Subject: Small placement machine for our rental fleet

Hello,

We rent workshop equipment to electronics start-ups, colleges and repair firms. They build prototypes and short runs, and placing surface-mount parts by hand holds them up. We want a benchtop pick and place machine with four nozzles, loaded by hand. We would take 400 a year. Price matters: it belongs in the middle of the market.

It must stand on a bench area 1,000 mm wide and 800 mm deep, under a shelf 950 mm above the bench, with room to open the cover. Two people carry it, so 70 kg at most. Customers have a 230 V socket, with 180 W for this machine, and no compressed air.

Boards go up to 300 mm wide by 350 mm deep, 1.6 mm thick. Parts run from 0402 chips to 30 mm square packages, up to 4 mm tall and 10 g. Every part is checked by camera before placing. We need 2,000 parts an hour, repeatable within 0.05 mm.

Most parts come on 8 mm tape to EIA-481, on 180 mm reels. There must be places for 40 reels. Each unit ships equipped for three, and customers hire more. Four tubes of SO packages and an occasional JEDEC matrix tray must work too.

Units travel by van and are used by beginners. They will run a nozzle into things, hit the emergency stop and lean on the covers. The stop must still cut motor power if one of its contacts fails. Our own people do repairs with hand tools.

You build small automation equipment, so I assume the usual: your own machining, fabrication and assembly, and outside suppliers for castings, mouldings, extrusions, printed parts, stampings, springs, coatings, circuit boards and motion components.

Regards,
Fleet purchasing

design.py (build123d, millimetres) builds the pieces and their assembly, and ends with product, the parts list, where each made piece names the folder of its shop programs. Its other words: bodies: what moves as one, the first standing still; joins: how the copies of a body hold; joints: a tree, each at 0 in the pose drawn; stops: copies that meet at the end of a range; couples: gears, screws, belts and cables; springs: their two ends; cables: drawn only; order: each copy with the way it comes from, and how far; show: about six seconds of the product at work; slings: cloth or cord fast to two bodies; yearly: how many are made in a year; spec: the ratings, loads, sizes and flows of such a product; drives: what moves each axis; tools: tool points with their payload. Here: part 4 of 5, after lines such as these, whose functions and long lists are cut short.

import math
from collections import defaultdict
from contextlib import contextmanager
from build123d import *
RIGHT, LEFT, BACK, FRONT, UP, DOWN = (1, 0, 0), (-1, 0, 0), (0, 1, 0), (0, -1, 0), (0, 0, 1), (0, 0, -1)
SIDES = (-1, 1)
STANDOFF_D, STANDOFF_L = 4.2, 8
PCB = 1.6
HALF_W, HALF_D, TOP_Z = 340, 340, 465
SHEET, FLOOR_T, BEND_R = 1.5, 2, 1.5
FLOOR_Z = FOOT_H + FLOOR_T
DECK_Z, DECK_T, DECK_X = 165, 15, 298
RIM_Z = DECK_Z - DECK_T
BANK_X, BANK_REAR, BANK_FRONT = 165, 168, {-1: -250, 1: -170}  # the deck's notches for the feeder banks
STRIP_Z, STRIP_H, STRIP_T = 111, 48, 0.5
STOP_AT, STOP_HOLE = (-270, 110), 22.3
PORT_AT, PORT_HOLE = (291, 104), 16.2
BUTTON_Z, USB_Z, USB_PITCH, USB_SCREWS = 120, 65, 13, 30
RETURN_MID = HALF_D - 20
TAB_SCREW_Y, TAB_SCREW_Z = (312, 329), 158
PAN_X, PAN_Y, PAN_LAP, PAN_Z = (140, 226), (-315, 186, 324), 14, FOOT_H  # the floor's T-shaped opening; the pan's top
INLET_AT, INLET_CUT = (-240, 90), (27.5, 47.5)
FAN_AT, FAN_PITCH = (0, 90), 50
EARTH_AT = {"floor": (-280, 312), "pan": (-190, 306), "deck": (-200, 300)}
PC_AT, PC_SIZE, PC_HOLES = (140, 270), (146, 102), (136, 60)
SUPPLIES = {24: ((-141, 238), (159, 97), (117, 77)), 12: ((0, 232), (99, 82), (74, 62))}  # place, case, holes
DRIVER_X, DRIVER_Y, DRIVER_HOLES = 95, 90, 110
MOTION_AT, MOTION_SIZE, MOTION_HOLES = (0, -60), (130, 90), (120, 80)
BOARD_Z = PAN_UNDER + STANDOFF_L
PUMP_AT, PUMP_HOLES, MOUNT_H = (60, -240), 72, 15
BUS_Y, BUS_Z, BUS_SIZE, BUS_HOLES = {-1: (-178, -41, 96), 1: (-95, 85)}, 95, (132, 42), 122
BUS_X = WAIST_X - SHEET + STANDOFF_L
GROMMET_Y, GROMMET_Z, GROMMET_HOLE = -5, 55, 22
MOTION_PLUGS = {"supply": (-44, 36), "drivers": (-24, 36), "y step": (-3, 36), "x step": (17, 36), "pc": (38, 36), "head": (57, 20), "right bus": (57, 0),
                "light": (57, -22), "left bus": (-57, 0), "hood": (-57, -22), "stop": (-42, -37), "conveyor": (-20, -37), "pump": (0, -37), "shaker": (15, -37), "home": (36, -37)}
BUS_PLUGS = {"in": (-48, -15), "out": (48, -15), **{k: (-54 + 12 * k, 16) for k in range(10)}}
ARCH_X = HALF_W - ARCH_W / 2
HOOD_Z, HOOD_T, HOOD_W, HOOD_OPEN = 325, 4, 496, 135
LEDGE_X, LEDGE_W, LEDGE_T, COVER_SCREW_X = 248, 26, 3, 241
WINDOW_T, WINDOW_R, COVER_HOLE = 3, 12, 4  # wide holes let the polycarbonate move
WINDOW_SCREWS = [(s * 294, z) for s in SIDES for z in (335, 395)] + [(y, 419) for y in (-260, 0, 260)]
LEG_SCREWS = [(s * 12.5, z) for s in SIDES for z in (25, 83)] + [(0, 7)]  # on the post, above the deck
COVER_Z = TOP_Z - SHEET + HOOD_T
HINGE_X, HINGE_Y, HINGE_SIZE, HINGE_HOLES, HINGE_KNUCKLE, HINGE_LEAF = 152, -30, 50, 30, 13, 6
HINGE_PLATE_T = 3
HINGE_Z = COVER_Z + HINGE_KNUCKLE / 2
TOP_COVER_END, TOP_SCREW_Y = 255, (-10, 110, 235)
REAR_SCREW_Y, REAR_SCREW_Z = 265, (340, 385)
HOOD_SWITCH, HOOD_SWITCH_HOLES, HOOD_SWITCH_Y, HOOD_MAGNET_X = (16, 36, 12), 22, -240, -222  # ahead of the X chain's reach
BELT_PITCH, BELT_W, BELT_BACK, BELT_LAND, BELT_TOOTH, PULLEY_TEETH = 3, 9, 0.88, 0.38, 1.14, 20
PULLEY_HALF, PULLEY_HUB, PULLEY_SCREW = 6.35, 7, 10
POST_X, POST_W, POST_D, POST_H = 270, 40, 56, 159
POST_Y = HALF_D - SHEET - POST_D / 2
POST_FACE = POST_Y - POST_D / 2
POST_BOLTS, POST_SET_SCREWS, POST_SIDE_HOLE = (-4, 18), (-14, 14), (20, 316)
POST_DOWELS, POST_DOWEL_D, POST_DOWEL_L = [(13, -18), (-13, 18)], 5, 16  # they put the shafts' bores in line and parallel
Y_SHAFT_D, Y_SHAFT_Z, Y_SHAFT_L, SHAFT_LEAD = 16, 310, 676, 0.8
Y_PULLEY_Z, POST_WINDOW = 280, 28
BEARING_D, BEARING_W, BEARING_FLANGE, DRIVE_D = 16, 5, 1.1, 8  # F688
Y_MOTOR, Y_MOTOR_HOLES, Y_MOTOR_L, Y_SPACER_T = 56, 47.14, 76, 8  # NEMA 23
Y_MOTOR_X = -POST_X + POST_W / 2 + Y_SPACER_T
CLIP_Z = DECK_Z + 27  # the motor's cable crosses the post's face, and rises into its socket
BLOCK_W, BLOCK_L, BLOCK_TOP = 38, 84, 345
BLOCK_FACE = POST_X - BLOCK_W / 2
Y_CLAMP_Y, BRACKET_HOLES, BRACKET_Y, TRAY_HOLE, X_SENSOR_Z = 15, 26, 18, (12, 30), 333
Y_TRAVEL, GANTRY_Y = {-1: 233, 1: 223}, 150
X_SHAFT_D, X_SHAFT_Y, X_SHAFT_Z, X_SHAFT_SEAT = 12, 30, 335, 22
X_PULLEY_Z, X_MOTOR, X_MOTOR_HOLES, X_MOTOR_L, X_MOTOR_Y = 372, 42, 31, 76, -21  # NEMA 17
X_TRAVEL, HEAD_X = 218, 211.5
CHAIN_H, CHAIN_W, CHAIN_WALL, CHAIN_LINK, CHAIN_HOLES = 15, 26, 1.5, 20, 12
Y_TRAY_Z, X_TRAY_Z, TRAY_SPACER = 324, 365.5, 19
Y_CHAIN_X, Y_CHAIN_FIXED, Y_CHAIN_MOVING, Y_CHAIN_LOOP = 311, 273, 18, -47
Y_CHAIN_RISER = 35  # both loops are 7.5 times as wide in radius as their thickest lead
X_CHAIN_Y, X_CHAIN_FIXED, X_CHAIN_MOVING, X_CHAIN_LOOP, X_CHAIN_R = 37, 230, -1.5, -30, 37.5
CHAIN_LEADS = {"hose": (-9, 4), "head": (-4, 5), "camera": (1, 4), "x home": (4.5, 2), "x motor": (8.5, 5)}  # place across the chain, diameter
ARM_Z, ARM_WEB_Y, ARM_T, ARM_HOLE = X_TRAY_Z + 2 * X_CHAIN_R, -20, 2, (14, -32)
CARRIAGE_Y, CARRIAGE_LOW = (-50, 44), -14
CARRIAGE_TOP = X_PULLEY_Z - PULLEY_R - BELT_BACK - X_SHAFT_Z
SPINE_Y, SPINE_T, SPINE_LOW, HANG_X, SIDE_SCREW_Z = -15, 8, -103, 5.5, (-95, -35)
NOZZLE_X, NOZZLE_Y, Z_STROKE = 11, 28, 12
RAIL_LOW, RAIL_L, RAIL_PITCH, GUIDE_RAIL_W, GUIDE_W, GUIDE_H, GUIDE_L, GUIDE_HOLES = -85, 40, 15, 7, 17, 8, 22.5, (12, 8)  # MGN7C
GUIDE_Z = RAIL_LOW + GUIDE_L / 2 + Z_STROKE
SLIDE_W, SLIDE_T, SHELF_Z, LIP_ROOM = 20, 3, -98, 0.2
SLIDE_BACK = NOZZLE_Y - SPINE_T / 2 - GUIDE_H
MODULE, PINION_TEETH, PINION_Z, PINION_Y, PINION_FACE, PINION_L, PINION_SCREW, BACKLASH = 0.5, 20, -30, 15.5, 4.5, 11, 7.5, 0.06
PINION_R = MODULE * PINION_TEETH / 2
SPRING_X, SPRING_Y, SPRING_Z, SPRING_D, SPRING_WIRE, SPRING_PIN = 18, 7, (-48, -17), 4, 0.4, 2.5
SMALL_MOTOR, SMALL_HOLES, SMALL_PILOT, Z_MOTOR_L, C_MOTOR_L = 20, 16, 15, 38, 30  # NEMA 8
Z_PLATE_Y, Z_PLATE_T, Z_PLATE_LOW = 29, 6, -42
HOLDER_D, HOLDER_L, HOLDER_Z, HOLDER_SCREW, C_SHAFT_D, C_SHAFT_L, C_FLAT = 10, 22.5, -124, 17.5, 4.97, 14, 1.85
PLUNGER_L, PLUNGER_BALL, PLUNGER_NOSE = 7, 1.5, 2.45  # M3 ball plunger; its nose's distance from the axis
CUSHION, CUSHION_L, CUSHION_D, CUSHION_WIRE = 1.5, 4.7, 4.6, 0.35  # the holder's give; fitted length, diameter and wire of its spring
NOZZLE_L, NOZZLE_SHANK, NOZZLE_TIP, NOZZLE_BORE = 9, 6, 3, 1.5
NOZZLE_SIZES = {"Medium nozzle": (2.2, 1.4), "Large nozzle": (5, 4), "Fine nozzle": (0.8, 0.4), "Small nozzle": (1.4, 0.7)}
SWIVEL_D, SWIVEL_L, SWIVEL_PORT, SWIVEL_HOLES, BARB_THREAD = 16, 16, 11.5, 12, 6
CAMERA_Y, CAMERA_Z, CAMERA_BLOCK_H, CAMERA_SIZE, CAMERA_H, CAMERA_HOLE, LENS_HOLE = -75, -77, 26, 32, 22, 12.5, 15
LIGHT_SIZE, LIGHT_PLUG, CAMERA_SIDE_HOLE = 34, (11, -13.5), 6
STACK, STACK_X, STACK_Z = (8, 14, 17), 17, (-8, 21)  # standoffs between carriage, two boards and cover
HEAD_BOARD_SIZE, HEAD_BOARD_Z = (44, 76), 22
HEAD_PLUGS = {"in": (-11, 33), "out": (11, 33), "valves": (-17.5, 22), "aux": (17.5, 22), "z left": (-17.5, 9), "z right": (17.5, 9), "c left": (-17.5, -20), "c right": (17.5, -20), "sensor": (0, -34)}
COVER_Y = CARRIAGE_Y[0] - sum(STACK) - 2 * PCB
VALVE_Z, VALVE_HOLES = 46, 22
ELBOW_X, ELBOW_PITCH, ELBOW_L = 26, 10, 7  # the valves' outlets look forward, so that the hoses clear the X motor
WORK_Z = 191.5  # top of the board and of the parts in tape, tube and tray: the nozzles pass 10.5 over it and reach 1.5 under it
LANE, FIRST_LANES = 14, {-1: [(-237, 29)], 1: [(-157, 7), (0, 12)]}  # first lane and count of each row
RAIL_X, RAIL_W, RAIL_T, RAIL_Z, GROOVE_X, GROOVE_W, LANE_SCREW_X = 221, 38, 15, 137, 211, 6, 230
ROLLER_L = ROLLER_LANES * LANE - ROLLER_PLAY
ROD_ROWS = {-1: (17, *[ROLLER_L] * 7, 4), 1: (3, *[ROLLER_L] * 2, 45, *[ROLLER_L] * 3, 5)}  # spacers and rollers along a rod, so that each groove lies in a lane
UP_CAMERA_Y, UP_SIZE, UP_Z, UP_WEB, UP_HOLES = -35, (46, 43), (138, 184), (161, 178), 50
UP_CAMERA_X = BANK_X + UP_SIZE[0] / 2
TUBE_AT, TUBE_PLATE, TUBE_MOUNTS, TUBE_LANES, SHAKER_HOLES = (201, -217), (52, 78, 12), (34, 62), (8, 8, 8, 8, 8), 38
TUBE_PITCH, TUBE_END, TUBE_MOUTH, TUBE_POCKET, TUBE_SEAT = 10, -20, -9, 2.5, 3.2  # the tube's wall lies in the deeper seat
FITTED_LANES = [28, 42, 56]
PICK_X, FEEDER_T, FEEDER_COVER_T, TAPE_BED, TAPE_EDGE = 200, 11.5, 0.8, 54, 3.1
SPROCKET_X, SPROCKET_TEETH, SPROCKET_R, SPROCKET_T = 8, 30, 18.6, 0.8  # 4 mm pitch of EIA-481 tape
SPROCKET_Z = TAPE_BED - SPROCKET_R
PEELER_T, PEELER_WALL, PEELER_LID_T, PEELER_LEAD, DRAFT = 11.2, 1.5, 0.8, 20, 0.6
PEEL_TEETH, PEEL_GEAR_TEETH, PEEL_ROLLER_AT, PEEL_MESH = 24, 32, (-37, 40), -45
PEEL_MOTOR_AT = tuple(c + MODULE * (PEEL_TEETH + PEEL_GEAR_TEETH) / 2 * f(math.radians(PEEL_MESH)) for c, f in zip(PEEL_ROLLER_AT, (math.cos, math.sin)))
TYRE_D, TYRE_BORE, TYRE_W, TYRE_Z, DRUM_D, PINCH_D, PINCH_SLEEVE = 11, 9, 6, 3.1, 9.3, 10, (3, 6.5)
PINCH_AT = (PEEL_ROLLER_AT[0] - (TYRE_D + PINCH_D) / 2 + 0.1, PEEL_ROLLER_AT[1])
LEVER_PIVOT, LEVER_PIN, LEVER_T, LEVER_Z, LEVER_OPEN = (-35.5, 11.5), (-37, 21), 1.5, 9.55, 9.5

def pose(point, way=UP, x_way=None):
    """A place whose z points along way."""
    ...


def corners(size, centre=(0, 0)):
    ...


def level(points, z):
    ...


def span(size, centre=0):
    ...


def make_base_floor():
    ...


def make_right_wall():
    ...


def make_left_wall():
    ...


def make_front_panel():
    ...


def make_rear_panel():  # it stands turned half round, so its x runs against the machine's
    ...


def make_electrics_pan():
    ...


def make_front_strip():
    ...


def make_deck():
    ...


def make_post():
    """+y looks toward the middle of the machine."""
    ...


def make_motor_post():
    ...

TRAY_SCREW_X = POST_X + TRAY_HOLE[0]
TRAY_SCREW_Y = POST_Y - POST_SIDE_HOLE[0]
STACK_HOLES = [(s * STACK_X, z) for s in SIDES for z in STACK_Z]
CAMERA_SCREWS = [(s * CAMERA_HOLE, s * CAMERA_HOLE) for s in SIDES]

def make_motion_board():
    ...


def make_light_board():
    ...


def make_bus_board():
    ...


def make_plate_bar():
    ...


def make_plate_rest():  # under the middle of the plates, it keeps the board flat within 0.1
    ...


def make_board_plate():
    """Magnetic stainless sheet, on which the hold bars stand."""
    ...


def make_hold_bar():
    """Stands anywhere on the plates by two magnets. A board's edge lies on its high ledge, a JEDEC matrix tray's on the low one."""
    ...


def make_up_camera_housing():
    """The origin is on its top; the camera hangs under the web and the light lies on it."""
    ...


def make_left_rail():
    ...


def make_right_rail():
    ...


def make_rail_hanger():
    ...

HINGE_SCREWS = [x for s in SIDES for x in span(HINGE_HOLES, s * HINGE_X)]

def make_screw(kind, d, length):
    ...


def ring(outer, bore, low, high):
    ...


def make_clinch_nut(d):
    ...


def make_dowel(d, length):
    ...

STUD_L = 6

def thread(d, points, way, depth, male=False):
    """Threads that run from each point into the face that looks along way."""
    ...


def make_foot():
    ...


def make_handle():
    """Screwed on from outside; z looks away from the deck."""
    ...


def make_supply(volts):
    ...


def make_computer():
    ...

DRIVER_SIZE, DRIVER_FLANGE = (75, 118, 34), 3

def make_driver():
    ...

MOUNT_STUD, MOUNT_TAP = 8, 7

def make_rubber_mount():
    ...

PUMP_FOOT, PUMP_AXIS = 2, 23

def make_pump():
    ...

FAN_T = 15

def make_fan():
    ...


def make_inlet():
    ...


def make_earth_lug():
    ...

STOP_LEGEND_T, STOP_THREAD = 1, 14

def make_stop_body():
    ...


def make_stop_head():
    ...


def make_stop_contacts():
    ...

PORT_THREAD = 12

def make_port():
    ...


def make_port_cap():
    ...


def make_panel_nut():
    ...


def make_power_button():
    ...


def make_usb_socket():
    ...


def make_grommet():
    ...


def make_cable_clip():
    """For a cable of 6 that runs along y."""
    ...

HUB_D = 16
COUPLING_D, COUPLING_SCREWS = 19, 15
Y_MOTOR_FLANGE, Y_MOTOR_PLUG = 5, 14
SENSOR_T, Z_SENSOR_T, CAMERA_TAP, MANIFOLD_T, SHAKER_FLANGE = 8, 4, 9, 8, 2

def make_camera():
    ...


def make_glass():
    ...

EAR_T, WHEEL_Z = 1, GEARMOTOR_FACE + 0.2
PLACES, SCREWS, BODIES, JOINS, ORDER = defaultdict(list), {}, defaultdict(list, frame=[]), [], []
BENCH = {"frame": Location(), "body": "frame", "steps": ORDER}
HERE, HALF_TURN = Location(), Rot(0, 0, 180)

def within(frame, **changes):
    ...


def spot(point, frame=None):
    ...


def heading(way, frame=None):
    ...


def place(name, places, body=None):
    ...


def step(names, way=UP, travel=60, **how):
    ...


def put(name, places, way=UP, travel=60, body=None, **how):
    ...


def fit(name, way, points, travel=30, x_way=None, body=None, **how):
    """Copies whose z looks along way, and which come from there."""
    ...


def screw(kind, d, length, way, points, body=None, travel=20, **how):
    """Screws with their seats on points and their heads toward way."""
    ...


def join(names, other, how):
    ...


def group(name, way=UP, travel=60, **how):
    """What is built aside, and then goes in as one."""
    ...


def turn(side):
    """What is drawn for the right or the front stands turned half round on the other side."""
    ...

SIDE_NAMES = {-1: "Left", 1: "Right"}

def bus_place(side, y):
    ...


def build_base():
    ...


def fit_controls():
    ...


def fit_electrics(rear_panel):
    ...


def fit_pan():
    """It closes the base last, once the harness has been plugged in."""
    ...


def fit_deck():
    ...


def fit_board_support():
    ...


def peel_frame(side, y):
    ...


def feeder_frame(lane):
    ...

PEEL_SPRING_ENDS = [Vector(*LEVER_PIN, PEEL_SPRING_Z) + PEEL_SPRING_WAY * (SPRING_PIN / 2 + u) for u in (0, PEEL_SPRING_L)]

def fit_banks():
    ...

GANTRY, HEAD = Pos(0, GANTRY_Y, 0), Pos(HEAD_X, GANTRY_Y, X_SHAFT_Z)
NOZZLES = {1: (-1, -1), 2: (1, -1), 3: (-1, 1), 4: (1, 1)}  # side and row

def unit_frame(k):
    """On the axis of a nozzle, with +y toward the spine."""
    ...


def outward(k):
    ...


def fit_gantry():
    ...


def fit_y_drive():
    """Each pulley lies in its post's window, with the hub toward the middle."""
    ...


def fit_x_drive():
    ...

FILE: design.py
Y_CHAIN_ENDS = [[(x, y - CHAIN_LINK / 2) for x in span(CHAIN_HOLES, Y_CHAIN_X)] for y in (Y_CHAIN_FIXED, Y_CHAIN_MOVING)]
X_CHAIN_ENDS = [[(x - CHAIN_LINK / 2, y) for y in span(CHAIN_HOLES, X_CHAIN_Y)] for x in (X_CHAIN_FIXED, X_CHAIN_MOVING)]


def fit_chains():
    with group("y tray", RIGHT):
        tray, = put("Y tray", Pos(POST_X + POST_W / 2, 0, Y_TRAY_Z))
        join(fit("Clinch nut M3", DOWN, level(Y_CHAIN_ENDS[0], Y_TRAY_Z - SHEET)), tray, "press")
    screw("Button", 3, 8, RIGHT, [(POST_X + POST_W / 2 + SHEET, s * TRAY_SCREW_Y, POST_SIDE_HOLE[1]) for s in SIDES])
    with within(GANTRY, body="gantry"):
        fit("Tray spacer", UP, [(s * TRAY_SCREW_X, TRAY_HOLE[1], BLOCK_TOP) for s in SIDES])
        with group("x tray"):
            tray, = put("X tray", Pos(0, 0, X_TRAY_Z))
            join(fit("Clinch nut M3", DOWN, level(Y_CHAIN_ENDS[1] + X_CHAIN_ENDS[0], X_TRAY_Z - SHEET)), tray, "press")
        screw("Button", 4, 30, UP, [(s * TRAY_SCREW_X, TRAY_HOLE[1], X_TRAY_Z) for s in SIDES])
        fit(f"Standoff {Y_CHAIN_RISER}", UP, level(Y_CHAIN_ENDS[1], X_TRAY_Z))
    put("Y chain", pose((Y_CHAIN_X, Y_CHAIN_LOOP, Y_TRAY_Z), UP, BACK), RIGHT)
    screw("Button", 3, 5, UP, level(Y_CHAIN_ENDS[0], Y_TRAY_Z + CHAIN_WALL))
    with within(GANTRY, body="gantry"):
        put("X chain", Pos(X_CHAIN_LOOP, X_CHAIN_Y, X_TRAY_Z), UP, 100)
        screw("Button", 3, 5, UP, level(Y_CHAIN_ENDS[1], X_TRAY_Z + Y_CHAIN_RISER + CHAIN_WALL) + level(X_CHAIN_ENDS[0], X_TRAY_Z + CHAIN_WALL))


def finish_head():
    top = ARM_Z - X_SHAFT_Z
    with within(HEAD, body="head"):
        with group("chain arm", FRONT, 110):
            arm, = put("Chain arm", HERE)
            join(fit("Clinch nut M3", DOWN, level(X_CHAIN_ENDS[1], top - ARM_T)) + fit("Clinch nut M3", BACK, [(x, ARM_WEB_Y, VALVE_Z) for x in span(VALVE_HOLES)]), arm, "press")
        screw("Cap", 3, 8, UP, [(s * ARM_HOLE[0], ARM_HOLE[1], CARRIAGE_TOP + ARM_T) for s in SIDES])
        screw("Button", 3, 5, UP, level(X_CHAIN_ENDS[1], top + CHAIN_WALL))
        fit("Valves", FRONT, [(0, ARM_WEB_Y - ARM_T, VALVE_Z)], 50)
        screw("Cap", 3, 12, FRONT, [(x, ARM_WEB_Y - ARM_T - MANIFOLD_T, VALVE_Z) for x in span(VALVE_HOLES)])
        y = CARRIAGE_Y[0]
        for length in STACK:
            if length != STACK[0]:
                fit("Head board", FRONT, [(0, y, HEAD_BOARD_Z)])
                y -= PCB
            fit(f"Standoff {length}", FRONT, [(x, y, z) for x, z in STACK_HOLES])
            y -= length
        put("Head cover", HERE, FRONT)
        screw("Button", 3, 6, FRONT, [(x, COVER_Y - SHEET, z) for x, z in STACK_HOLES])


def fit_arch(s):
    skin = HALF_W - SHEET
    with within(Pos(0, 0, DECK_Z) * turn(s)):
        with group(f"{SIDE_NAMES[s].lower()} arch", UP, 320):
            band, = put("Arch band", Pos(ARCH_X, 0))
            frame, = join(put("Arch frame", Pos(skin, 0), RIGHT), band, "weld")
            join(put("Arch backing", Pos(skin, 0), LEFT, 100), frame, "weld")
            join(put("Ledge", Pos(LEDGE_X, 0) * turn(s), LEFT), band, "weld")
        for e in SIDES:
            screw("Button", 4, 8, (0, e, 0), [(POST_X + x, e * HALF_D, z) for x, z in LEG_SCREWS if x >= 0])
        screw("Button", 3, 5, RIGHT, [(HALF_W, e * y, TAB_SCREW_Z - DECK_Z) for e in SIDES for y in TAB_SCREW_Y])
        put("Window", Pos(skin, 0), RIGHT)
        screw("Button", 3, 6, RIGHT, [(skin + WINDOW_T, y, z - DECK_Z) for y, z in WINDOW_SCREWS])


def fit_guards():
    """The gap guards' screws go through the arches into the posts."""
    for e in SIDES:
        put("Gap guard", turn(-e), (0, e, 0))
        screw("Button", 4, 10, (0, e, 0), [(s * (POST_X + x), e * (HALF_D + SHEET), DECK_Z + z) for s in SIDES for x, z in LEG_SCREWS if x < 0])
    fit("Hood switch", DOWN, [(-COVER_SCREW_X, HOOD_SWITCH_Y, TOP_Z - SHEET - LEDGE_T)], path=[(0, 0, -10), (40, 0, 0), (0, 0, 100)])
    screw("Sunk", 3, 10, UP, [(-COVER_SCREW_X, y, TOP_Z - SHEET) for y in span(HOOD_SWITCH_HOLES, HOOD_SWITCH_Y)])


PIN = Pos(0, HINGE_Y, HINGE_Z)
OPENED = PIN * Rot(-HOOD_OPEN, 0, 0) * PIN.inverse()


def fit_covers():
    with group("top cover"):
        put("Top cover", Pos(0, 0, COVER_Z))
        for s in SIDES:
            step(place("Hinge", Pos(s * HINGE_X, 0) * PIN) + place("Hinge leaf", OPENED * Pos(s * HINGE_X, 0) * PIN, "hood"))
        screw("Button", 5, 10, DOWN, [(x, HINGE_Y + HINGE_HOLES / 2, COVER_Z - HOOD_T) for x in HINGE_SCREWS])
    put("Rear cover", Pos(0, 0, DECK_Z), BACK, 100)
    screw("Button", 3, 8, UP, [(s * COVER_SCREW_X, y, COVER_Z) for s in SIDES for y in (*TOP_SCREW_Y, REAR_SCREW_Y)])
    screw("Button", 3, 8, BACK, [(s * COVER_SCREW_X, HALF_D - SHEET + HOOD_T, z) for s in SIDES for z in REAR_SCREW_Z])
    with within(OPENED, body="hood"):
        put("Hood", Pos(0, 0, DECK_Z), DOWN)
        put("Hinge plate", [Pos(s * HINGE_X, HINGE_Y - HINGE_HOLES / 2, COVER_Z - HOOD_T) for s in SIDES], DOWN)
        screw("Button", 5, 12, DOWN, [(x, HINGE_Y - HINGE_HOLES / 2, COVER_Z - HOOD_T - HINGE_PLATE_T) for x in HINGE_SCREWS])
        fit("Hood magnet", DOWN, [(HOOD_MAGNET_X, HOOD_SWITCH_Y, COVER_Z - HOOD_T)])
        screw("Button", 3, 8, UP, [(HOOD_MAGNET_X, y, COVER_Z) for y in span(HOOD_SWITCH_HOLES, HOOD_SWITCH_Y)])


def build_machine():
    panels = build_base()
    fit_controls()
    fit_electrics(panels[1])
    fit_deck()
    fit_board_support()
    fit_banks()
    fit_gantry()
    fit_y_drive()
    fit_x_drive()
    fit_chains()
    finish_head()
    fit_pan()
    for s in SIDES:
        fit_arch(s)
    fit_guards()
    fit_covers()


def copies(name, piece=None):
    piece = piece or make_screw(*SCREWS[name][:3])
    return [where * piece for where in PLACES[name]]


build_machine()


# The product

ALUMINIUM, STEEL_SHEET, ALUMINIUM_SHEET, SPRING_STRIP = "aluminium 6061-T6", "steel DC01", "aluminium 5052-H32", "stainless spring steel 301"
WHITE, BLACK, DYED, SMOKED = "#f1f1ef paint", "#1b1b1d paint", "black anodised", "#19191b plastic"
MADE = [  # material, finish, pieces
    (STEEL_SHEET, WHITE, "Base floor, Left wall, Right wall, Front panel, Rear panel, Electrics pan, Arch band, Arch frame, Arch backing, Ledge, Gap guard"),
    (ALUMINIUM_SHEET, WHITE, "Top cover"),
    (STEEL_SHEET, BLACK, "X tray, Y tray"),
    (ALUMINIUM_SHEET, DYED, "Head side, Chain arm, Hinge plate"),
    (ALUMINIUM_SHEET, "aluminium", "Head cover"),
    (ALUMINIUM, "aluminium", "Deck, Post, Motor post, Motor spacer, End block, Belt clamp, Carriage, Spine, Z motor plate, Z slide, Plate bar, Plate rest, Hold bar, "
                             "Left rail, Right rail, Rail hanger, Cheek block, Left peeler bar, Right peeler bar"),
    (ALUMINIUM, DYED, "X motor bracket, Idler bracket, Camera block, Up camera housing, Feeder body, Tube plate"),
    (STEEL_SHEET, "blackened steel", "Peel lever"),
    ("hardened shaft steel", "chrome", "Y shaft, X shaft"),
    ("stainless steel 303", "stainless steel", "Cross shaft, Idler shaft, Fine nozzle, Small nozzle, Medium nozzle, Large nozzle, Pinion, Left reel rod, Right reel rod, Tube rest"),
    ("stainless steel 304", "stainless steel", "Cheek, Tube cheek, Feeder cover, Sprocket, Return spring, Cushion spring, Peel spring"),
    (SPRING_STRIP, "stainless steel", "Tape leaf, Hold leaf, Tube clamp"),
    ("stainless steel 430", "stainless steel", "Board plate"),
    ("brass C360", "brass", "Rack, Nozzle holder, Peel gear"),
    ("acetal (POM)", "white plastic", "Swivel cap, Reel roller, Peel roller, Pinch roller, Peeler lid"),
    ("ABS", "white plastic", "Peeler shell"),
    ("PC", SMOKED, "Window, Rear cover, Hood"),
    ("PC", "#26292f plastic", "Front strip"),
    ("FR4", "green plastic", "Motion board, Head board, Light board, Bus board"),
]


def unit(name, material, finish, grams, threads=(), **more):
    return {"bought": name, "material": material, "finish": finish, "grams": grams, **({"threads": list(threads)} if threads else {}), **more}


def motor(name, grams, shaft_grams, threads=()):
    return unit(name, "steel", "#232325 paint", grams, threads), unit(name, "steel", "steel", shaft_grams)


def bolt_square(pitch, d):
    return thread(d, level(corners((pitch, pitch)), 0), UP, 1.5 * d + 0.5)


ORIGIN = [(0, 0, 0)]
STOP, PORT, BUTTON = "emergency stop button 22 mm, 2 NC, 10 A", "circular connector GX16, 4 poles, with cap", "push button 16 mm, lit, 12 V"
HINGE, F688, GUIDE = "torque hinge 50 x 50, 1.3 N m, with end stops", "flanged ball bearing F688ZZ 8 x 16 x 5", "profile rail and carriage MGN7C, 40 long"
IDLER, GEAR_MOTOR = "idler pulley HTD 3M, 20 teeth, on ball bearings", "micro worm gear motor 12 V, 0.06 N m, 0.1 at stall, with 3.3 V encoder"
F695, PLUNGER = "flanged ball bearing F695ZZ 5 x 13 x 4", "slotted spring plunger M3 x 7 with steel ball, 1.5 to 3 N"
ROD_SPACERS = sorted({size for row in ROD_ROWS.values() for size in row} - {ROLLER_L})
BOUGHT = {
    **{name: {"bought": standard, "finish": "blackened steel" if kind == "Cap" else "stainless steel"} for name, (kind, _, _, standard) in SCREWS.items()},
    **{name: {"bought": standard} for name, standard in {
        "Clinch nut M3": "CLINCH M3", "Clinch nut M4": "CLINCH M4", "Clinch nut M6": "CLINCH M6", "Clinch standoff": "STANDOFF M3x8", "E-clip": "DIN6799 6", "Magnet": "MAGNET 6x3",
        "Stop pin": "ISO2338 3x20", "Post dowel": "ISO2338 5x16", "Hang dowel": "ISO2338 3x8", "Rack dowel": "ISO2338 2.5x8", "Film pin": "ISO2338 3x10",
        "Swivel seal": "ORING 5x1.5", "Nozzle seal": "ORING 2.5x1"}.items()},
    **{f"Standoff {n}": unit(f"hexagon standoff M3 x {n}, male and female", "brass", "brass", n / 6, thread(3, ORIGIN, UP, STUD_L, True) + thread(3, [(0, 0, n)], UP, 5.5)) for n in (*STACK, Y_CHAIN_RISER)},
    **{f"Rod spacer {n}": unit(f"spacer tube 8.2 x 12 x {n}", "PA6", "white plastic", round(0.07 * n, 1)) for n in ROD_SPACERS},
    **{f"Supply {volts} V": unit(f"enclosed power supply 100-240 V AC to {volts} V, {watts} W", "aluminium", "aluminium", grams, thread(3, level(corners(SUPPLIES[volts][2]), 0), DOWN, 5))
       for volts, watts, grams in ((24, 150, 480), (12, 50, 230))},
    "Spring pin": unit("spring anchor pin 2.5 x 18, grooved at both ends", "stainless steel 304", "stainless steel", 0.7),
    "Slide pin": unit("spring anchor pin 2.5 x 10, grooved at one end", "stainless steel 304", "stainless steel", 0.4),
    "Lever pin": unit("spring anchor pin 2.5 x 7, grooved at one end", "stainless steel 304", "stainless steel", 0.3),
    "Foot": unit("rubber foot 38 x 20 with steel washer", "rubber", "black rubber", 28),
    "Handle": unit("bridge handle 130 x 40 x 14, for M5 cap screws from outside", "aluminium", "black paint", 80),
    "Grommet": unit("rubber grommet 16 x 22", "rubber", "black rubber", 2),
    "Computer": unit("industrial PC board 3.5 inch with 32 GB drive, 12 V 15 W", "aluminium", "#2a2a2c paint", 420),
    "Driver": unit("closed-loop stepper driver 24 V 5 A", "aluminium", "black paint", 280),
    "Rubber mount": unit("rubber bobbin mount 15 x 15, M4 stud and thread", "rubber", "black rubber", 7, thread(4, ORIGIN, UP, MOUNT_STUD, True) + thread(4, [(0, 0, MOUNT_H)], UP, MOUNT_TAP)),
    "Vacuum pump": unit("diaphragm vacuum pump 12 V 10 W, 12 l/min, with filter", "steel", "#3a3a3c plastic", 330),
    "Fan": unit("fan 60 x 15, 12 V 1.5 W", "PBT-GF30", "black plastic", 35, thread(4, level(corners((FAN_PITCH, FAN_PITCH)), 0), DOWN, FAN_T)),
    "Mains inlet": unit("mains inlet IEC C14 with switch, filter and fuse 3.15 A, snap-in", "PA6", "black plastic", 45),
    "Cable clip": unit("self-adhesive cable clip 6 mm", "PA6", "black plastic", 1),
    "Earth lug": unit("ring terminal M4", "copper", "tin", 1),
    "Toothed washer": unit("toothed lock washer DIN 6797 A 4.3", "spring steel", "zinc steel", 0.1),
    "Stop button": unit(STOP, "zinc", "chrome", 30, thread(22, ORIGIN, UP, STOP_THREAD, True)),
    "Stop mushroom": unit(STOP, "PA6", "#c8303a plastic", 10),
    "Stop legend": unit(STOP, "PVC", "#e8b43c plastic", 2),
    "Stop contacts": unit(STOP, "PA6", "black plastic", 28, thread(22, ORIGIN, DOWN, 12)),
    "Conveyor port": unit(PORT, "zinc", "chrome", 12, thread(16, ORIGIN, UP, PORT_THREAD, True)),
    "Port cap": unit(PORT, "zinc", "#4a4a4e paint", 8),
    "Power button": unit(BUTTON, "stainless steel", "stainless steel", 14, thread(16, ORIGIN, UP, PORT_THREAD, True)),
    "Power button face": unit(BUTTON, "PC", "#1fa85a plastic", 1),
    "Panel nut": unit("panel nut M16 x 1", "brass", "chrome", 3, thread(16, ORIGIN, DOWN, 3)),
    "USB socket": unit("USB A panel socket with lead", "PVC", "black plastic", 12, thread(3, [(0, y, 0) for y in span(USB_SCREWS)], UP, 6)),
    "Bearing outer ring": unit(F688, "steel", "steel", 3),
    "Bearing inner ring": unit(F688, "steel", "steel", 1.5),
    "X bearing outer ring": unit(F695, "steel", "steel", 1.9),
    "X bearing inner ring": unit(F695, "steel", "steel", 0.9),
    "Y bush": unit("linear ball bush LM16UU 16 x 28 x 37", "steel", "steel", 69),
    "X bush": unit("linear ball bush LM12LUU 12 x 21 x 57", "steel", "steel", 80),
    "Y circlip": unit("circlip DIN 472 28 x 1.2", "spring steel", "blackened steel", 2, flexible=True),
    "X circlip": unit("circlip DIN 471 21 x 1.2", "spring steel", "blackened steel", 1.5, flexible=True),
    "Front buffer": unit("rubber buffer ring 17 x 30 x 7.5", "rubber", "black rubber", 6),
    "Rear buffer": unit("rubber buffer ring 17 x 30 x 17.5", "rubber", "black rubber", 12),
    "X buffer": unit("rubber buffer ring 12 x 20", "rubber", "black rubber", 1),
    **{f"{axis} pulley": unit(f"timing pulley HTD 3M, 20 teeth, bore {bore}", "aluminium", "aluminium", 10, thread(4, [(HUB_D / 2, 0, PULLEY_SCREW)], RIGHT, (HUB_D - bore) / 2)) for axis, bore in (("Y", DRIVE_D), ("X", 5))},
    "Idler sleeve": unit(IDLER, "steel", "steel", 4),
    "Idler wheel": unit(IDLER, "aluminium", "aluminium", 7),
    "Y belt": unit("timing belt HTD 3M, 9 wide, 1302 long", "rubber", "black rubber", 28, flexible=True),
    "X belt": unit("timing belt HTD 3M, 9 wide, 1140 long", "rubber", "black rubber", 25, flexible=True),
    "Coupling": unit("shaft coupling 8 x 8, 19 x 25", "aluminium", "aluminium", 15, thread(4, [(COUPLING_D / 2, 0, z) for z in span(COUPLING_SCREWS)], RIGHT, (COUPLING_D - DRIVE_D) / 2)),
    **dict(zip(("Y motor", "Y motor shaft"), motor("closed-loop stepper motor NEMA 23, 1.2 N m, 3 A, two shaft ends, with encoder", 900, 55))),
    **dict(zip(("X motor", "X motor shaft"), motor("closed-loop stepper motor NEMA 17, 0.65 N m, 2 A, with encoder", 540, 17, bolt_square(X_MOTOR_HOLES, 3)))),
    **dict(zip(("Z motor", "Z motor shaft"), motor("stepper motor NEMA 8, 38 long, 0.04 N m, 0.6 A", 75, 4.7, bolt_square(SMALL_HOLES, 2)))),
    **dict(zip(("C motor", "C motor shaft"), motor("hollow shaft stepper motor NEMA 8, 0.018 N m, 0.6 A, ordered with a flat, a vee and a tapped rear spigot", 54, 5.8, bolt_square(SMALL_HOLES, 2) + thread(2, [(0, y, -C_MOTOR_L) for y in span(SWIVEL_HOLES)], DOWN, 5)))),
    "Gear motor": unit(GEAR_MOTOR, "steel", "steel", 14),
    "Gear motor shaft": unit(GEAR_MOTOR, "steel", "steel", 0.5),
    "Guide rail": unit(GUIDE, "steel", "steel", 9),
    "Guide block": unit(GUIDE, "steel", "steel", 10, thread(2, level(corners(GUIDE_HOLES), GUIDE_H), UP, 3)),
    "Y chain": unit("harnessed cable chain 12 x 23, radius 38, 33 links, with hose and four high-flex cables", "PA6", "black plastic", 200, flexible=True),
    "X chain": unit("harnessed cable chain 12 x 23, radius 38, 31 links, with hose and two high-flex cables", "PA6", "black plastic", 176, flexible=True),
    "Tray spacer": unit("spacer tube 4.3 x 8 x 19", "aluminium", "aluminium", 2),
    "Clamp spacer": unit("spacer tube 3.2 x 6 x 4", "aluminium", "aluminium", 0.2),
    "Pinch sleeve": unit("spacer tube 2.1 x 3 x 6.5", "brass", "brass", 0.2),
    "Peel tyre": unit("rubber tyre 9 x 11 x 6", "rubber", "black rubber", 0.2),
    "Ball plunger": unit(PLUNGER, "mild steel", "blackened steel", 0.29, thread(3, [(0, 0, PLUNGER_L)], UP, PLUNGER_L, True)),
    "Plunger ball": unit(PLUNGER, "hardened steel", "hardened steel", 0.014),
    "Hood switch": unit("coded magnetic safety switch 36 x 16 x 12, 24 V, two contacts, M3 threads", "PBT-GF30", "black plastic", 15, thread(3, [(0, y, 0) for y in span(HOOD_SWITCH_HOLES)], DOWN, 8)),
    "Hood magnet": unit("coded magnet 36 x 16 x 12 for safety switch, M3 threads", "PBT-GF30", "black plastic", 12, thread(3, [(0, y, 0) for y in span(HOOD_SWITCH_HOLES)], DOWN, 8)),
    "Home sensor": unit("flat inductive proximity sensor 32 x 20 x 8, 24 V, NPN, 8 mm on all metals", "PBT-GF30", "black plastic", 12),
    "Z home sensor": unit("twin reflective optical sensor 3.3 V", "PC", "black plastic", 1),
    "Camera": unit("industrial USB camera 5 V with lens", "aluminium", "black paint", 45, thread(3, level(CAMERA_SCREWS, 0), UP, CAMERA_TAP)),
    "Camera glass": unit("cover glass 42 x 42 x 1.1", "glass", "clear", 5),
    "Hose barb": unit("hose barb M3 for 4 x 2.5 tube", "brass", "brass", 0.5, thread(3, ORIGIN, UP, BARB_THREAD, True)),
    "Valves": unit("manifold with four 3/2 solenoid vacuum valves 24 V 1 W and vacuum sensors", "aluminium", "#3a3a3c plastic", 55),
    "Shaker": unit("vibration motor 12 V 1 W with foot", "steel", "steel", 22),
    **{name: unit(HINGE, "zinc", "black paint", 55, thread(5, [(x, s * HINGE_HOLES / 2, -HINGE_KNUCKLE / 2) for x in span(HINGE_HOLES)], DOWN, HINGE_LEAF)) for name, s in (("Hinge", 1), ("Hinge leaf", -1))},
}
PIECES = {name: {"folder": name.lower().replace(" ", "_"), "material": material, "finish": finish, **({"flexible": True} if material == SPRING_STRIP else {})}
          for material, finish, names in MADE for name in names.split(", ")} | BOUGHT


def joint(name, kind, on, moves, at, axis, limits=None, **more):
    return {"name": name, "type": kind, "on": on, "moves": moves, "at": list(at), "axis": list(axis), **({"range": list(limits)} if limits else {}), **more}


def drive(name, piece, k, rated, peak, speed):
    return {"joint": name, "by": [f"{piece}-{k}", f"{piece} shaft-{k}"], "rated": rated, "peak": peak, "speed": speed}


Y_RANGE, X_RANGE = [s * Y_TRAVEL[s] - GANTRY_Y for s in SIDES], [s * X_TRAVEL - HEAD_X for s in SIDES]
BELT_RATIO = -360 / (PULLEY_TEETH * BELT_PITCH)
JOINTS = [
    joint("y", "slide", "frame", "gantry", (POST_X, GANTRY_Y, Y_SHAFT_Z), BACK, Y_RANGE),
    joint("x", "slide", "gantry", "head", (HEAD_X, GANTRY_Y - X_SHAFT_Y, X_SHAFT_Z), RIGHT, X_RANGE),
    joint("y drive", "hinge", "frame", "y drive", (-POST_X, POST_Y, Y_PULLEY_Z), RIGHT),
    *[joint(f"{side} y idler", "hinge", "frame", f"{side} y idler", (s * POST_X, -POST_Y, Y_PULLEY_Z), RIGHT) for s, side in ((-1, "left"), (1, "right"))],
    *[joint(name, "hinge", "gantry", name, (s * POST_X, GANTRY_Y, X_PULLEY_Z), BACK) for s, name in ((1, "x drive"), (-1, "x idler"))],
    joint("hood", "hinge", "frame", "hood", (0, HINGE_Y, HINGE_Z), RIGHT, (0, HOOD_OPEN), holds_by=["Hinge-1", "Hinge leaf-1"]),
]
STOPS = [{"joint": name, "at": at, "between": pair} for name, at, pair in (
    ("y", Y_RANGE[0], ["Front buffer-1", "Post-2"]), ("y", Y_RANGE[1], ["Rear buffer-1", "Post-3"]),
    ("x", X_RANGE[0], ["X bush-1", "X buffer-2"]), ("x", X_RANGE[1], ["X bush-1", "X buffer-1"]),
    ("hood", 0, ["Hinge leaf-1", "Hinge-1"]), ("hood", HOOD_OPEN, ["Hood-1", "Ledge-1"]))]
COUPLES = [{"follows": wheel, "drive": axis, "ratio": BELT_RATIO, "between": [pulley, f"Belt clamp-{k}"], "belt": belt} for k, (wheel, axis, pulley, belt) in enumerate((
    ("left y idler", "y", "Y pulley-1", "Y belt-1"), ("y drive", "y", "Y pulley-3", "Y belt-1"),
    ("right y idler", "y", "Y pulley-2", "Y belt-2"), ("y drive", "y", "Y pulley-4", "Y belt-2"),
    ("x idler", "x", "Idler wheel-1", "X belt-1"), ("x drive", "x", "X pulley-1", "X belt-1")), 1)]
DRIVES = [drive("y", "Y motor", 1, 60, 120, 600), drive("x", "X motor", 1, 34, 65, 600)]  # half of the holding torque is left at speed
SPRINGS, TOOLS = [], []
for k, (side, row) in NOZZLES.items():
    axis = HEAD * unit_frame(k)
    hook = lambda z: spot((outward(k) * (SPRING_X - NOZZLE_X), NOZZLE_Y - SPRING_Y, z), axis)
    JOINTS += [joint(f"z{k}", "slide", "head", f"slide {k}", spot((0, SLIDE_BACK, GUIDE_Z), axis), DOWN, (0, Z_STROKE)),
               joint(f"c{k}", "hinge", f"slide {k}", f"spindle {k}", spot((0, 0, SHELF_Z), axis), UP, (-180, 180)),
               joint(f"cushion {k}", "slide", f"spindle {k}", f"holder {k}", spot((0, 0, HOLDER_Z + HOLDER_SCREW), axis), UP, (0, CUSHION)),
               joint(f"pinion {k}", "hinge", "head", f"pinion {k}", spot((0, 0, PINION_Z), axis), BACK)]
    STOPS += [{"joint": f"z{k}", "at": 0, "between": [f"Z slide-{k}", "Carriage-1"]}, {"joint": f"z{k}", "at": Z_STROKE, "between": [f"Guide block-{k}", f"Stop pin-{1 + (side > 0)}"]}]
    key = next(name for name in BODIES[f"holder {k}"] if name.startswith("Cap screw"))
    STOPS += [{"joint": f"cushion {k}", "at": at, "between": [key, f"C motor shaft-{k}"]} for at in (0, CUSHION)]
    COUPLES.append({"follows": f"pinion {k}", "drive": f"z{k}", "ratio": side * math.degrees(1 / PINION_R), "between": [f"Pinion-{k}", f"Rack-{k}"]})
    DRIVES += [drive(f"z{k}", "Z motor", k, 5.5, 8, 150), drive(f"c{k}", "C motor", k, 0.012, 0.018, 1200)]
    SPRINGS.append({"copy": f"Return spring-{k}", "from": ["head", hook(SPRING_Z[1] - SPRING_PIN / 2)], "to": [f"slide {k}", hook(SPRING_Z[0] + SPRING_PIN / 2)]})
    SPRINGS.append({"copy": f"Cushion spring-{k}", "from": [f"spindle {k}", spot((0, 0, SHELF_Z - C_SHAFT_L), axis)], "to": [f"holder {k}", spot((0, 0, SHELF_Z - C_SHAFT_L - CUSHION_L), axis)]})
    TOOLS.append({"on": f"{list(NOZZLE_SIZES)[k - 1]}-1", "at": spot((0, 0, HOLDER_Z - NOZZLE_L), axis), "payload_kg": 0.01})  # with the large nozzle, which fits each holder
for k, lane in enumerate(FITTED_LANES, 1):
    peeler = peel_frame(1, lane + LANE / 2)
    lever, roller, pinch = (f"{name} {k}" for name in ("peel lever", "peel roller", "pinch roller"))
    JOINTS += [joint(name, "hinge", on, body, spot((*at, WHEEL_Z), frame), FRONT, limits) for name, on, body, at, frame, limits in (
        (f"feed {k}", "frame", f"sprocket {k}", (SPROCKET_X, SPROCKET_Z), feeder_frame(lane), None), (f"peel {k}", "frame", f"peel gear {k}", PEEL_MOTOR_AT, peeler, None),
        (roller, "frame", roller, PEEL_ROLLER_AT, peeler, None), (lever, "frame", lever, LEVER_PIVOT, peeler, (0, LEVER_OPEN)), (pinch, lever, pinch, PINCH_AT, peeler, None))]
    STOPS += [{"joint": lever, "at": 0, "between": [f"Pinch roller-{k}", f"Peel tyre-{k}"]}, {"joint": lever, "at": LEVER_OPEN, "between": [f"Peel lever-{k}", f"Peeler shell-{k}"]}]
    COUPLES += [{"follows": roller, "drive": f"peel {k}", "ratio": -PEEL_GEAR_TEETH / PEEL_TEETH, "between": [f"Peel roller-{k}", f"Peel gear-{k}"]},
                {"follows": pinch, "drive": roller, "ratio": -TYRE_D / PINCH_D, "between": [f"Pinch roller-{k}", f"Peel tyre-{k}"], "friction": True}]
    SPRINGS.append({"copy": f"Peel spring-{k}", "from": [lever, spot(PEEL_SPRING_ENDS[0], peeler)], "to": ["frame", spot(PEEL_SPRING_ENDS[1], peeler)]})
    DRIVES += [drive(f"feed {k}", "Gear motor", 2 * k - 1, 0.06, 0.1, 120), drive(f"peel {k}", "Gear motor", 2 * k, 0.06, 0.1, 120)]


def over(k, x, y):
    """The X and Y that bring nozzle k over a point."""
    here = spot((0, 0, 0), HEAD * unit_frame(k))
    return {"x": x - here[0], "y": y - here[1]}

def dip(k, x, y, seconds, **meanwhile):
    return [{"move": over(k, x, y) | meanwhile, "seconds": seconds}, {"move": {f"z{k}": X_SHAFT_Z + HOLDER_Z - NOZZLE_L - WORK_Z}, "seconds": 0.12}, {"move": {f"z{k}": 0}, "seconds": 0.12}]


def pick_from_tape(k, lane, seconds):
    """The tape goes on by one pocket, and the peeler's tyre by a fifth more."""
    return dip(k, PICK_X, FITTED_LANES[lane - 1] + 1, seconds, **{f"feed {lane}": 360 / SPROCKET_TEETH, f"peel {lane}": 37.5})


SHOW = [
    *pick_from_tape(1, 1, 0.4), *pick_from_tape(3, 2, 0.25), *pick_from_tape(4, 3, 0.25),
    *dip(2, TUBE_AT[0] + (TUBE_END + TUBE_MOUTH) / 2, TUBE_AT[1], 0.6),
    {"move": over(3, UP_CAMERA_X, UP_CAMERA_Y), "seconds": 0.45},
    {"move": {"c1": 90, "c2": -90, "c3": 180, "c4": -180}, "seconds": 0.4},
    *[move for k, (x, y) in zip(NOZZLES, ((60, -50), (-40, -170), (-120, 20), (-60, 160))) for move in dip(k, x, y, 0.5)],
    {"move": {"x": 0, "y": 0, **{f"c{k}": 0 for k in NOZZLES}}, "seconds": 0.8},
]

# Supply rails, and what hangs on them
#   Mains 110 or 220 V, 180 W: switched and fused inlet to both supplies; insulated receptacles throughout.
#   The earth goes to its own screw in the floor, and from there to the pan, the deck and both supplies. Leads to the pan are long enough to lower it.
#   24 V 6.5 A, from the large supply to the motion board. Two relays in series switch it on, each held through its own contact of the stop button and its own contact of the hood switch. The controller keeps this side under 125 W.
#   After a stop the controller waits for the operator; then it switches in a resistor for 0.2 s to charge the capacitors, checks each relay for a welded contact, and closes them. They feed:
#     the two closed-loop drivers (Y 3 A, X 2 A peak; windings and encoder share one cable to each motor),
#     through a 3 A fuse the up light and the two head boards, 1 A each (two Z and two C motors of 0.6 A, microstepped, with half current at rest; two valves, Z home sensor, ring light; RS-485 in the same cable), and
#     12 V 3 A, from a converter, for the pump (0.8 A), the shaker and the bus boards (ten lanes each; a lane's two gear motors, 0.2 A each, and its 3.3 V encoder share a plug).
#   24 V, not switched: the motion board's logic (5 V and 3.3 V); through one 0.5 A resettable fuse the stop button and the hood switch, and through another the home sensors and the conveyor port.
#   12 V 4.2 A, from the small supply: computer and fan; the computer gives 5 V to both USB cameras, and talks to the motion board by RS-232.
#   Vacuum: pump, hose through both chains, valves, and a hose to each swivel cap. No axis has a brake.
# The leads of the harnessed chains are drawn in the chains; the cables below go on from their combs.
CABLES = []


def cable(d, *stations, finish="black rubber"):
    """Straight runs with round corners. A station is a point, one changed coordinate such as to_z(60), or the name of the body that the next ones lie on."""
    body, route = BENCH["body"], []
    for station in stations:
        if isinstance(station, str):
            body = station
        else:
            route.append((body, Vector(*(station.get(a, v) for a, v in zip("xyz", route[-1][1]))) if isinstance(station, dict) else Vector(station)))
    through = []
    for k, ((on, a), (to, b)) in enumerate(zip(route, route[1:])):
        way, bend = (b - a).normalized(), min(3.5 * d, 0.45 * (b - a).length)
        through += [[on, spot(a + way * bend * (k > 0)), heading(way)], [to, spot(b - way * bend * (k < len(route) - 2)), heading(way)]]
    CABLES.append({"d": d, "finish": finish, "through": through})


to_x, to_y, to_z = (lambda v, a=a: {a: v} for a in "xyz")
PLUG_H, HOSE, EARTH = 7, "#3b7fd4 plastic", "#7ab82a plastic"


def drop(u, v, high, low):
    return (u, v, high), (u, v, low)


def from_motion(name, height):
    u, v = MOTION_PLUGS[name]
    return (MOTION_AT[0] + u, MOTION_AT[1] + v, BOARD_Z + PCB + PLUG_H), to_z(height)


def onto_bus(side, board, name, reach=26):
    end = spot((*BUS_PLUGS[name], PCB + PLUG_H), bus_place(side, BUS_Y[side][board]))
    return (side * (BUS_X + reach), *end[1:]), end


def onto_computer(u, v, height):
    return drop(PC_AT[0] + u, PC_AT[1] + v, height, BOARD_Z + PCB)


def onto_supply(volts, v, height):
    (u, middle), (length, _), _ = SUPPLIES[volts]
    return drop(u + (length / 2 - 7) * (1 if volts == 12 else -1), middle + v, height, PAN_Z + 16)


def onto_driver(side, v, height):
    return drop(side * (DRIVER_X - DRIVER_SIZE[0] / 2 + 5), DRIVER_Y + v, height, PAN_Z + 20)


def up_to_chain(name):
    """From the rear bay up the right rear corner."""
    return to_y(322), to_x(Y_CHAIN_X - CHAIN_LEADS[name][0]), to_z(Y_TRAY_Z + CHAIN_H / 2), to_y(Y_CHAIN_FIXED - CHAIN_LINK)


def wire_base():
    terminal = lambda u, v: (INLET_AT[0] + u, HALF_D - 28, INLET_AT[1] + v)
    for u, core in ((-7, "brown"), (7, "blue")):
        cable(2.5, terminal(u, 8), to_y(292), *onto_supply(24, 26 + 0.7 * u, 98), finish=f"{core} plastic")
        cable(2.5, terminal(u, -4), to_y(298 + 0.4 * u), to_x(0), *onto_supply(12, 22 + 0.7 * u, 86), finish=f"{core} plastic")
    lug, pan_lug, deck_lug = ((x - 12, y, z) for (x, y), z in zip(EARTH_AT.values(), (FLOOR_Z + 4, PAN_Z + 4, RIM_Z - 4)))
    cable(2.5, terminal(0, -16), to_y(294), (-280, 294, 56), (*lug[:2], 56), lug, finish=EARTH)
    for *way, end in ((*drop(*pan_lug[:2], 60, pan_lug[2]),), (to_x(-220), *drop(*deck_lug[:2], 120, deck_lug[2])), *(onto_supply(volts, 8, 60) for volts in SUPPLIES)):
        cable(2.5, lug, to_z(60), to_y(292), to_x(-270), *way, end, finish=EARTH)
    cable(5, *from_motion("supply", 78), to_y(205), *onto_supply(24, -30, 78))
    cable(4, *onto_supply(12, -22, 66)[::-1], *onto_computer(-66, -42, 66))
    cable(2.5, (FAN_AT[0] + 27, HALF_D - SHEET - FAN_T, FAN_AT[1] - 16), to_y(300), *onto_supply(12, -10, 74))
    for side, signal in ((-1, "y step"), (1, "x step")):
        cable(4, *from_motion("drivers", 70), to_y(DRIVER_Y + 30), *onto_driver(side, 30, 70))
        cable(3, *from_motion(signal, 62), to_y(DRIVER_Y - 30), *onto_driver(side, -30, 62))
    cable(4, *from_motion("pc", 84), to_y(190), *onto_computer(-52, -45, 84))
    cable(4, *from_motion("stop", STOP_AT[1]), to_y(-275), to_x(STOP_AT[0]), to_y(SHEET - HALF_D + 44))
    cable(3, *from_motion("conveyor", PORT_AT[1]), to_y(-280), to_x(PORT_AT[0]), to_y(PORT_THREAD + 4 - HALF_D - STRIP_T))
    cable(2.5, (PORT_AT[0], -HALF_D - 3, PORT_AT[1] - 10), to_z(PORT_AT[1] - 28), to_y(-HALF_D - 15), to_z(PORT_AT[1] - 2.5))  # tether of the port's cap
    cable(3, *from_motion("pump", PAN_Z + MOUNT_H + PUMP_AXIS), to_y(-324), to_x(PUMP_AT[0]), to_y(PUMP_AT[1] - 68))
    cable(3, (HALF_W - 24, -RETURN_MID, BUTTON_Z), to_x(140), to_y(200), *onto_computer(20, -45, BUTTON_Z))
    for k, v in enumerate(span(USB_PITCH, -RETURN_MID)):
        cable(4, (HALF_W - SHEET - 22, v, USB_Z), to_x(220 + 6 * k), to_y(-186), to_x(144 + 6 * k), to_y(195), *onto_computer(34 + 12 * k, -45, USB_Z))
    cable(3, *from_motion("hood", 82), to_y(-312), to_x(-322), to_z(412), (-322, -268, 454.5), to_x(-COVER_SCREW_X), to_y(HOOD_SWITCH_Y - HOOD_SWITCH[1] / 2))
    cable(2.5, *from_motion("home", 72), to_y(-318), to_x(-315), to_z(POST_SIDE_HOLE[1]), (-POST_X - POST_W / 2 - SENSOR_T / 2, -318, POST_SIDE_HOLE[1]), to_y(-TRAY_SCREW_Y - 5))
    cable(6, *onto_driver(-1, 0, 92)[::-1], to_y(195), to_x(-284), to_y(320), to_x(-315), to_z(CLIP_Z), to_y(POST_FACE - 6), to_x(Y_MOTOR_X + 4),
          (Y_MOTOR_X + Y_MOTOR_L / 2, POST_Y, CLIP_Z), to_z(Y_PULLEY_Z - Y_MOTOR / 2 - Y_MOTOR_PLUG))
    cable(4, (PUMP_AT[0], PUMP_AT[1] + 52, PAN_Z + MOUNT_H + 50), to_y(195), to_x(262), *up_to_chain("hose"), finish=HOSE)
    cable(5, *from_motion("head", 96), to_y(195), to_x(269), *up_to_chain("head"))
    cable(4, *onto_computer(66, -14, 105)[::-1], to_x(276), *up_to_chain("camera"))
    cable(2, *from_motion("home", 122), to_y(195), to_x(289), *up_to_chain("x home"))
    cable(5, *onto_driver(1, 0, 114)[::-1], to_y(195), to_x(283), *up_to_chain("x motor"))


def wire_banks():
    for side in SIDES:
        cable(5, *from_motion(f"{SIDE_NAMES[side].lower()} bus", GROMMET_Z), to_y(GROMMET_Y - 4), to_x(side * (BUS_X + 26)), to_y(onto_bus(side, 0, "in")[1][1]), *onto_bus(side, 0, "in"))
        for board in range(1, len(BUS_Y[side])):
            cable(4, *onto_bus(side, board - 1, "out")[::-1], *onto_bus(side, board, "in"))
    cable(4, (UP_CAMERA_X, UP_CAMERA_Y, UP_WEB[0] - CAMERA_H), to_z(GROMMET_Z + 4), to_y(GROMMET_Y + 1), to_x(138), to_y(205), *onto_computer(4, -45, GROMMET_Z + 4))
    cable(2, *from_motion("light", GROMMET_Z), to_y(GROMMET_Y + 4.5), to_x(180), (199, UP_CAMERA_Y + UP_SIZE[1] / 2 + 4, GROMMET_Z), to_z(142), to_x(219), to_y(UP_CAMERA_Y + LIGHT_PLUG[1] + 1), to_z(UP_WEB[1] + PCB + 2), to_x(UP_CAMERA_X + LIGHT_PLUG[0]))
    cable(2.5, *from_motion("shaker", GROMMET_Z - 4.5), to_y(GROMMET_Y + 1), to_x(197), to_y(BANK_FRONT[1] + 4), to_z(DECK_Z + 7), (TUBE_AT[0], -180, DECK_Z + 7), to_y(TUBE_AT[1] + 14))
    for k, lane in enumerate(FITTED_LANES):
        feeder, peeler, across = feeder_frame(lane), peel_frame(1, lane + LANE / 2), LANE / 2
        near, plug = onto_bus(1, 1, k, 16)
        lead = [spot((SPROCKET_X + u, v, across), feeder) for u, v in ((34, SPROCKET_Z), (48, SPROCKET_Z), (48, near[2] - RAIL_Z))]
        cable(2.5, *lead, (RAIL_X, lane + across, near[2]), to_x(near[0]), near, plug)  # between two spent tapes
        lead = [spot((u, n, across), peeler) for u, n in ((PEEL_MOTOR_AT[0] + 34, PEEL_MOTOR_AT[1]), (PEELER_LEAD, PEEL_MOTOR_AT[1]), (PEELER_LEAD, 1))]
        cable(2.5, *lead, to_y(BANK_REAR - 5), spot((PEELER_LEAD, -10, 0), peel_frame(1, BANK_REAR - 5)), (300, BANK_REAR - 5, 180), to_z(near[2]), to_x(near[0]), near, plug)  # along bar and cheek, clear of the reels


def wire_gantry():
    run = X_TRAY_Z + CHAIN_H / 2
    with within(GANTRY, body="gantry"):
        for name, (across, d) in CHAIN_LEADS.items():
            comb = (Y_CHAIN_X - across, Y_CHAIN_MOVING - CHAIN_LINK, run + Y_CHAIN_RISER)
            if name == "x motor":
                cable(d, comb, to_y(28), to_z(run + Y_CHAIN_RISER + 25), to_x(POST_X), to_y(X_MOTOR_Y - X_MOTOR_L + 10), to_z(X_PULLEY_Z + X_MOTOR / 2))
            elif name == "x home":
                cable(d, comb, to_y(X_CHAIN_Y + CHAIN_W / 2 + 1.2), to_z(run), to_x(-TRAY_SCREW_X - 11), to_z(BLOCK_TOP + 11), to_y(20.5), to_x(SENSOR_T / 2 - BLOCK_FACE), to_y(12), to_z(X_SENSOR_Z + 10))
            else:
                cable(d, comb, to_y(X_CHAIN_Y + across), to_x(POST_X + 10), (X_CHAIN_FIXED + 15, X_CHAIN_Y + across, run), to_x(X_CHAIN_FIXED - CHAIN_LINK), finish=HOSE if name == "hose" else "black rubber")


def onto_head_board(row, name, side):
    u, v = HEAD_PLUGS[name]
    front = CARRIAGE_Y[0] - STACK[0] - PCB - (STACK[1] + PCB) * (row < 0) - 6
    return (side * 27, front, HEAD_BOARD_Z + v), (u, front, HEAD_BOARD_Z + v)


def wire_head():
    run, port = ARM_Z - X_SHAFT_Z + CHAIN_H / 2, SHELF_Z + C_MOTOR_L + SWIVEL_PORT
    valve_y = ARM_WEB_Y - ARM_T - MANIFOLD_T / 2
    comb = lambda name: ((X_CHAIN_MOVING - CHAIN_LINK, X_CHAIN_Y + CHAIN_LEADS[name][0], run), to_x(20 + 0.9 * CHAIN_LEADS[name][0]))
    with within(HEAD, body="head"):
        cable(4, *comb("hose"), to_y(-46), to_z(VALVE_Z), (0, -46, VALVE_Z), to_y(valve_y - MANIFOLD_T / 2), finish=HOSE)
        cable(5, *comb("head"), to_y(-50), (27, -65.6, 72), *onto_head_board(1, "out", 1))
        cable(4, *comb("camera"), to_y(-40), (27, CAMERA_Y + 14, 60), to_z(CAMERA_Z + 11), (CAMERA_SIZE / 2, CAMERA_Y, CAMERA_Z + 11))
        cable(3, *onto_head_board(1, "in", -1)[::-1], *onto_head_board(-1, "in", -1))
        cable(2, (LIGHT_PLUG[0], CAMERA_Y - LIGHT_PLUG[1], CAMERA_Z - CAMERA_BLOCK_H - PCB - 2), to_x(27), to_y(-81.2), *onto_head_board(-1, "aux", 1))
        for row in SIDES:
            cable(2.5, (10 * row - 5, valve_y, VALVE_Z + 30), to_z(VALVE_Z + 36), to_y(-42), to_x(-27), *onto_head_board(row, "valves", -1))
            cable(2, (-NOZZLE_X - 5, SPINE_Y + row * Z_PLATE_Y, Z_PLATE_LOW - 2), to_x(-27), (-27, -56, Z_PLATE_LOW - 2), *onto_head_board(row, "sensor", -1))
        for k, (s, row) in NOZZLES.items():
            axis, hand, edge = SPINE_Y + row * NOZZLE_Y, SIDE_NAMES[s].lower(), s * (NOZZLE_X + SMALL_MOTOR / 2)
            # Each hose has a loop for the stroke, ahead of the end blocks or under them, and rises in front of the bushes.
            loop = ([(s * 40, -46, port + 9), "head", (s * ELBOW_X, -46, -6), (s * ELBOW_X, -52, 18)] if row < 0 else
                    [(s * 41, axis - 9, port - 2), (s * 37, -14, port - 5), (s * 28, -31, port), "head", (s * ELBOW_X, -57, -12)])
            cable(4, f"slide {k}", (s * (NOZZLE_X + SWIVEL_D / 2 + 4), axis, port), to_x(s * 35), *loop, to_z(VALVE_Z + row * ELBOW_PITCH / 2), to_y(valve_y - ELBOW_L), finish=HOSE)
            cable(2.5, f"slide {k}", (edge, axis, SHELF_Z + 24), to_x(s * 29), "head", (s * 29, axis - 22, -34), (s * 27, -62, -20), *onto_head_board(row, f"c {hand}", s))
            cable(2.5, (edge, SPINE_Y + row * (Z_PLATE_Y + Z_MOTOR_L - 4), PINION_Z), to_x(s * 27), to_y(-68), *onto_head_board(row, f"z {hand}", s))


wire_base()
wire_banks()
wire_gantry()
wire_head()

if __name__ == "__main__":
    assembly = Compound(children=[
        *copies("Base floor", make_base_floor()),  # Base floor
        *copies("Clinch nut M6", make_clinch_nut(6)),  # Clinch nut M6
        *copies("Clinch nut M4", make_clinch_nut(4)),  # Clinch nut M4
        *copies("Left wall", make_left_wall()),  # Left wall
        *copies("Clinch standoff", ring(STANDOFF_D, 3, 0, STANDOFF_L)),  # Clinch standoff
        *copies("Right wall", make_right_wall()),  # Right wall
        *copies("Front panel", make_front_panel()),  # Front panel
        *copies("Rear panel", make_rear_panel()),  # Rear panel
        *copies("Grommet", make_grommet()),  # Grommet
        *copies("Bus board", make_bus_board()),  # Bus board
        *copies("Foot", make_foot()),  # Foot
        *copies("Front strip", make_front_strip()),  # Front strip
        *copies("Stop legend", ring(42, STOP_HOLE, 0, STOP_LEGEND_T)),  # Stop legend
        *copies("Stop button", make_stop_body()),  # Stop button
        *copies("Stop mushroom", make_stop_head()),  # Stop mushroom
        *copies("Stop contacts", make_stop_contacts()),  # Stop contacts
        *copies("Conveyor port", make_port()),  # Conveyor port
        *copies("Panel nut", make_panel_nut()),  # Panel nut
        *copies("Port cap", make_port_cap()),  # Port cap
        *copies("USB socket", make_usb_socket()),  # USB socket
        *copies("Power button", make_power_button()),  # Power button
        *copies("Power button face", ring(13, 0, 0, 2.5)),  # Power button face
        *copies("Earth lug", make_earth_lug()),  # Earth lug
        *copies("Toothed washer", ring(8, 4.3, 0, 0.5)),  # Toothed washer
        *copies("Mains inlet", make_inlet()),  # Mains inlet
        *copies("Fan", make_fan()),  # Fan
        *copies("Electrics pan", make_electrics_pan()),  # Electrics pan
        *copies("Supply 24 V", make_supply(24)),  # Supply 24 V
        *copies("Supply 12 V", make_supply(12)),  # Supply 12 V
        *copies("Computer", make_computer()),  # Computer
        *copies("Motion board", make_motion_board()),  # Motion board
        *copies("Driver", make_driver()),  # Driver
        *copies("Rubber mount", make_rubber_mount()),  # Rubber mount
        *copies("Vacuum pump", make_pump()),  # Vacuum pump
        *copies("Deck", make_deck()),  # Deck
        *copies("Post dowel", make_dowel(POST_DOWEL_D, POST_DOWEL_L)),  # Post dowel
        *copies("Post", make_post()),  # Post
        *copies("Motor post", make_motor_post()),  # Motor post
        *copies("Cable clip", make_cable_clip()),  # Cable clip
        *copies("Left rail", make_left_rail()),  # Left rail
        *copies("Rail hanger", make_rail_hanger()),  # Rail hanger
        *copies("Right rail", make_right_rail()),  # Right rail
        *copies("Up camera housing", make_up_camera_housing()),  # Up camera housing
        *copies("Camera", make_camera()),  # Camera
        *copies("Light board", make_light_board()),  # Light board
        *copies("Camera glass", make_glass()),  # Camera glass
        *copies("Handle", make_handle()),  # Handle
        *copies("Plate bar", make_plate_bar()),  # Plate bar
        *copies("Plate rest", make_plate_rest()),  # Plate rest
        *copies("Board plate", make_board_plate()),  # Board plate
        *copies("Hold bar", make_hold_bar()),  # Hold bar
        *copies("Magnet", ring(6, 0, 0, 3)),  # Magnet
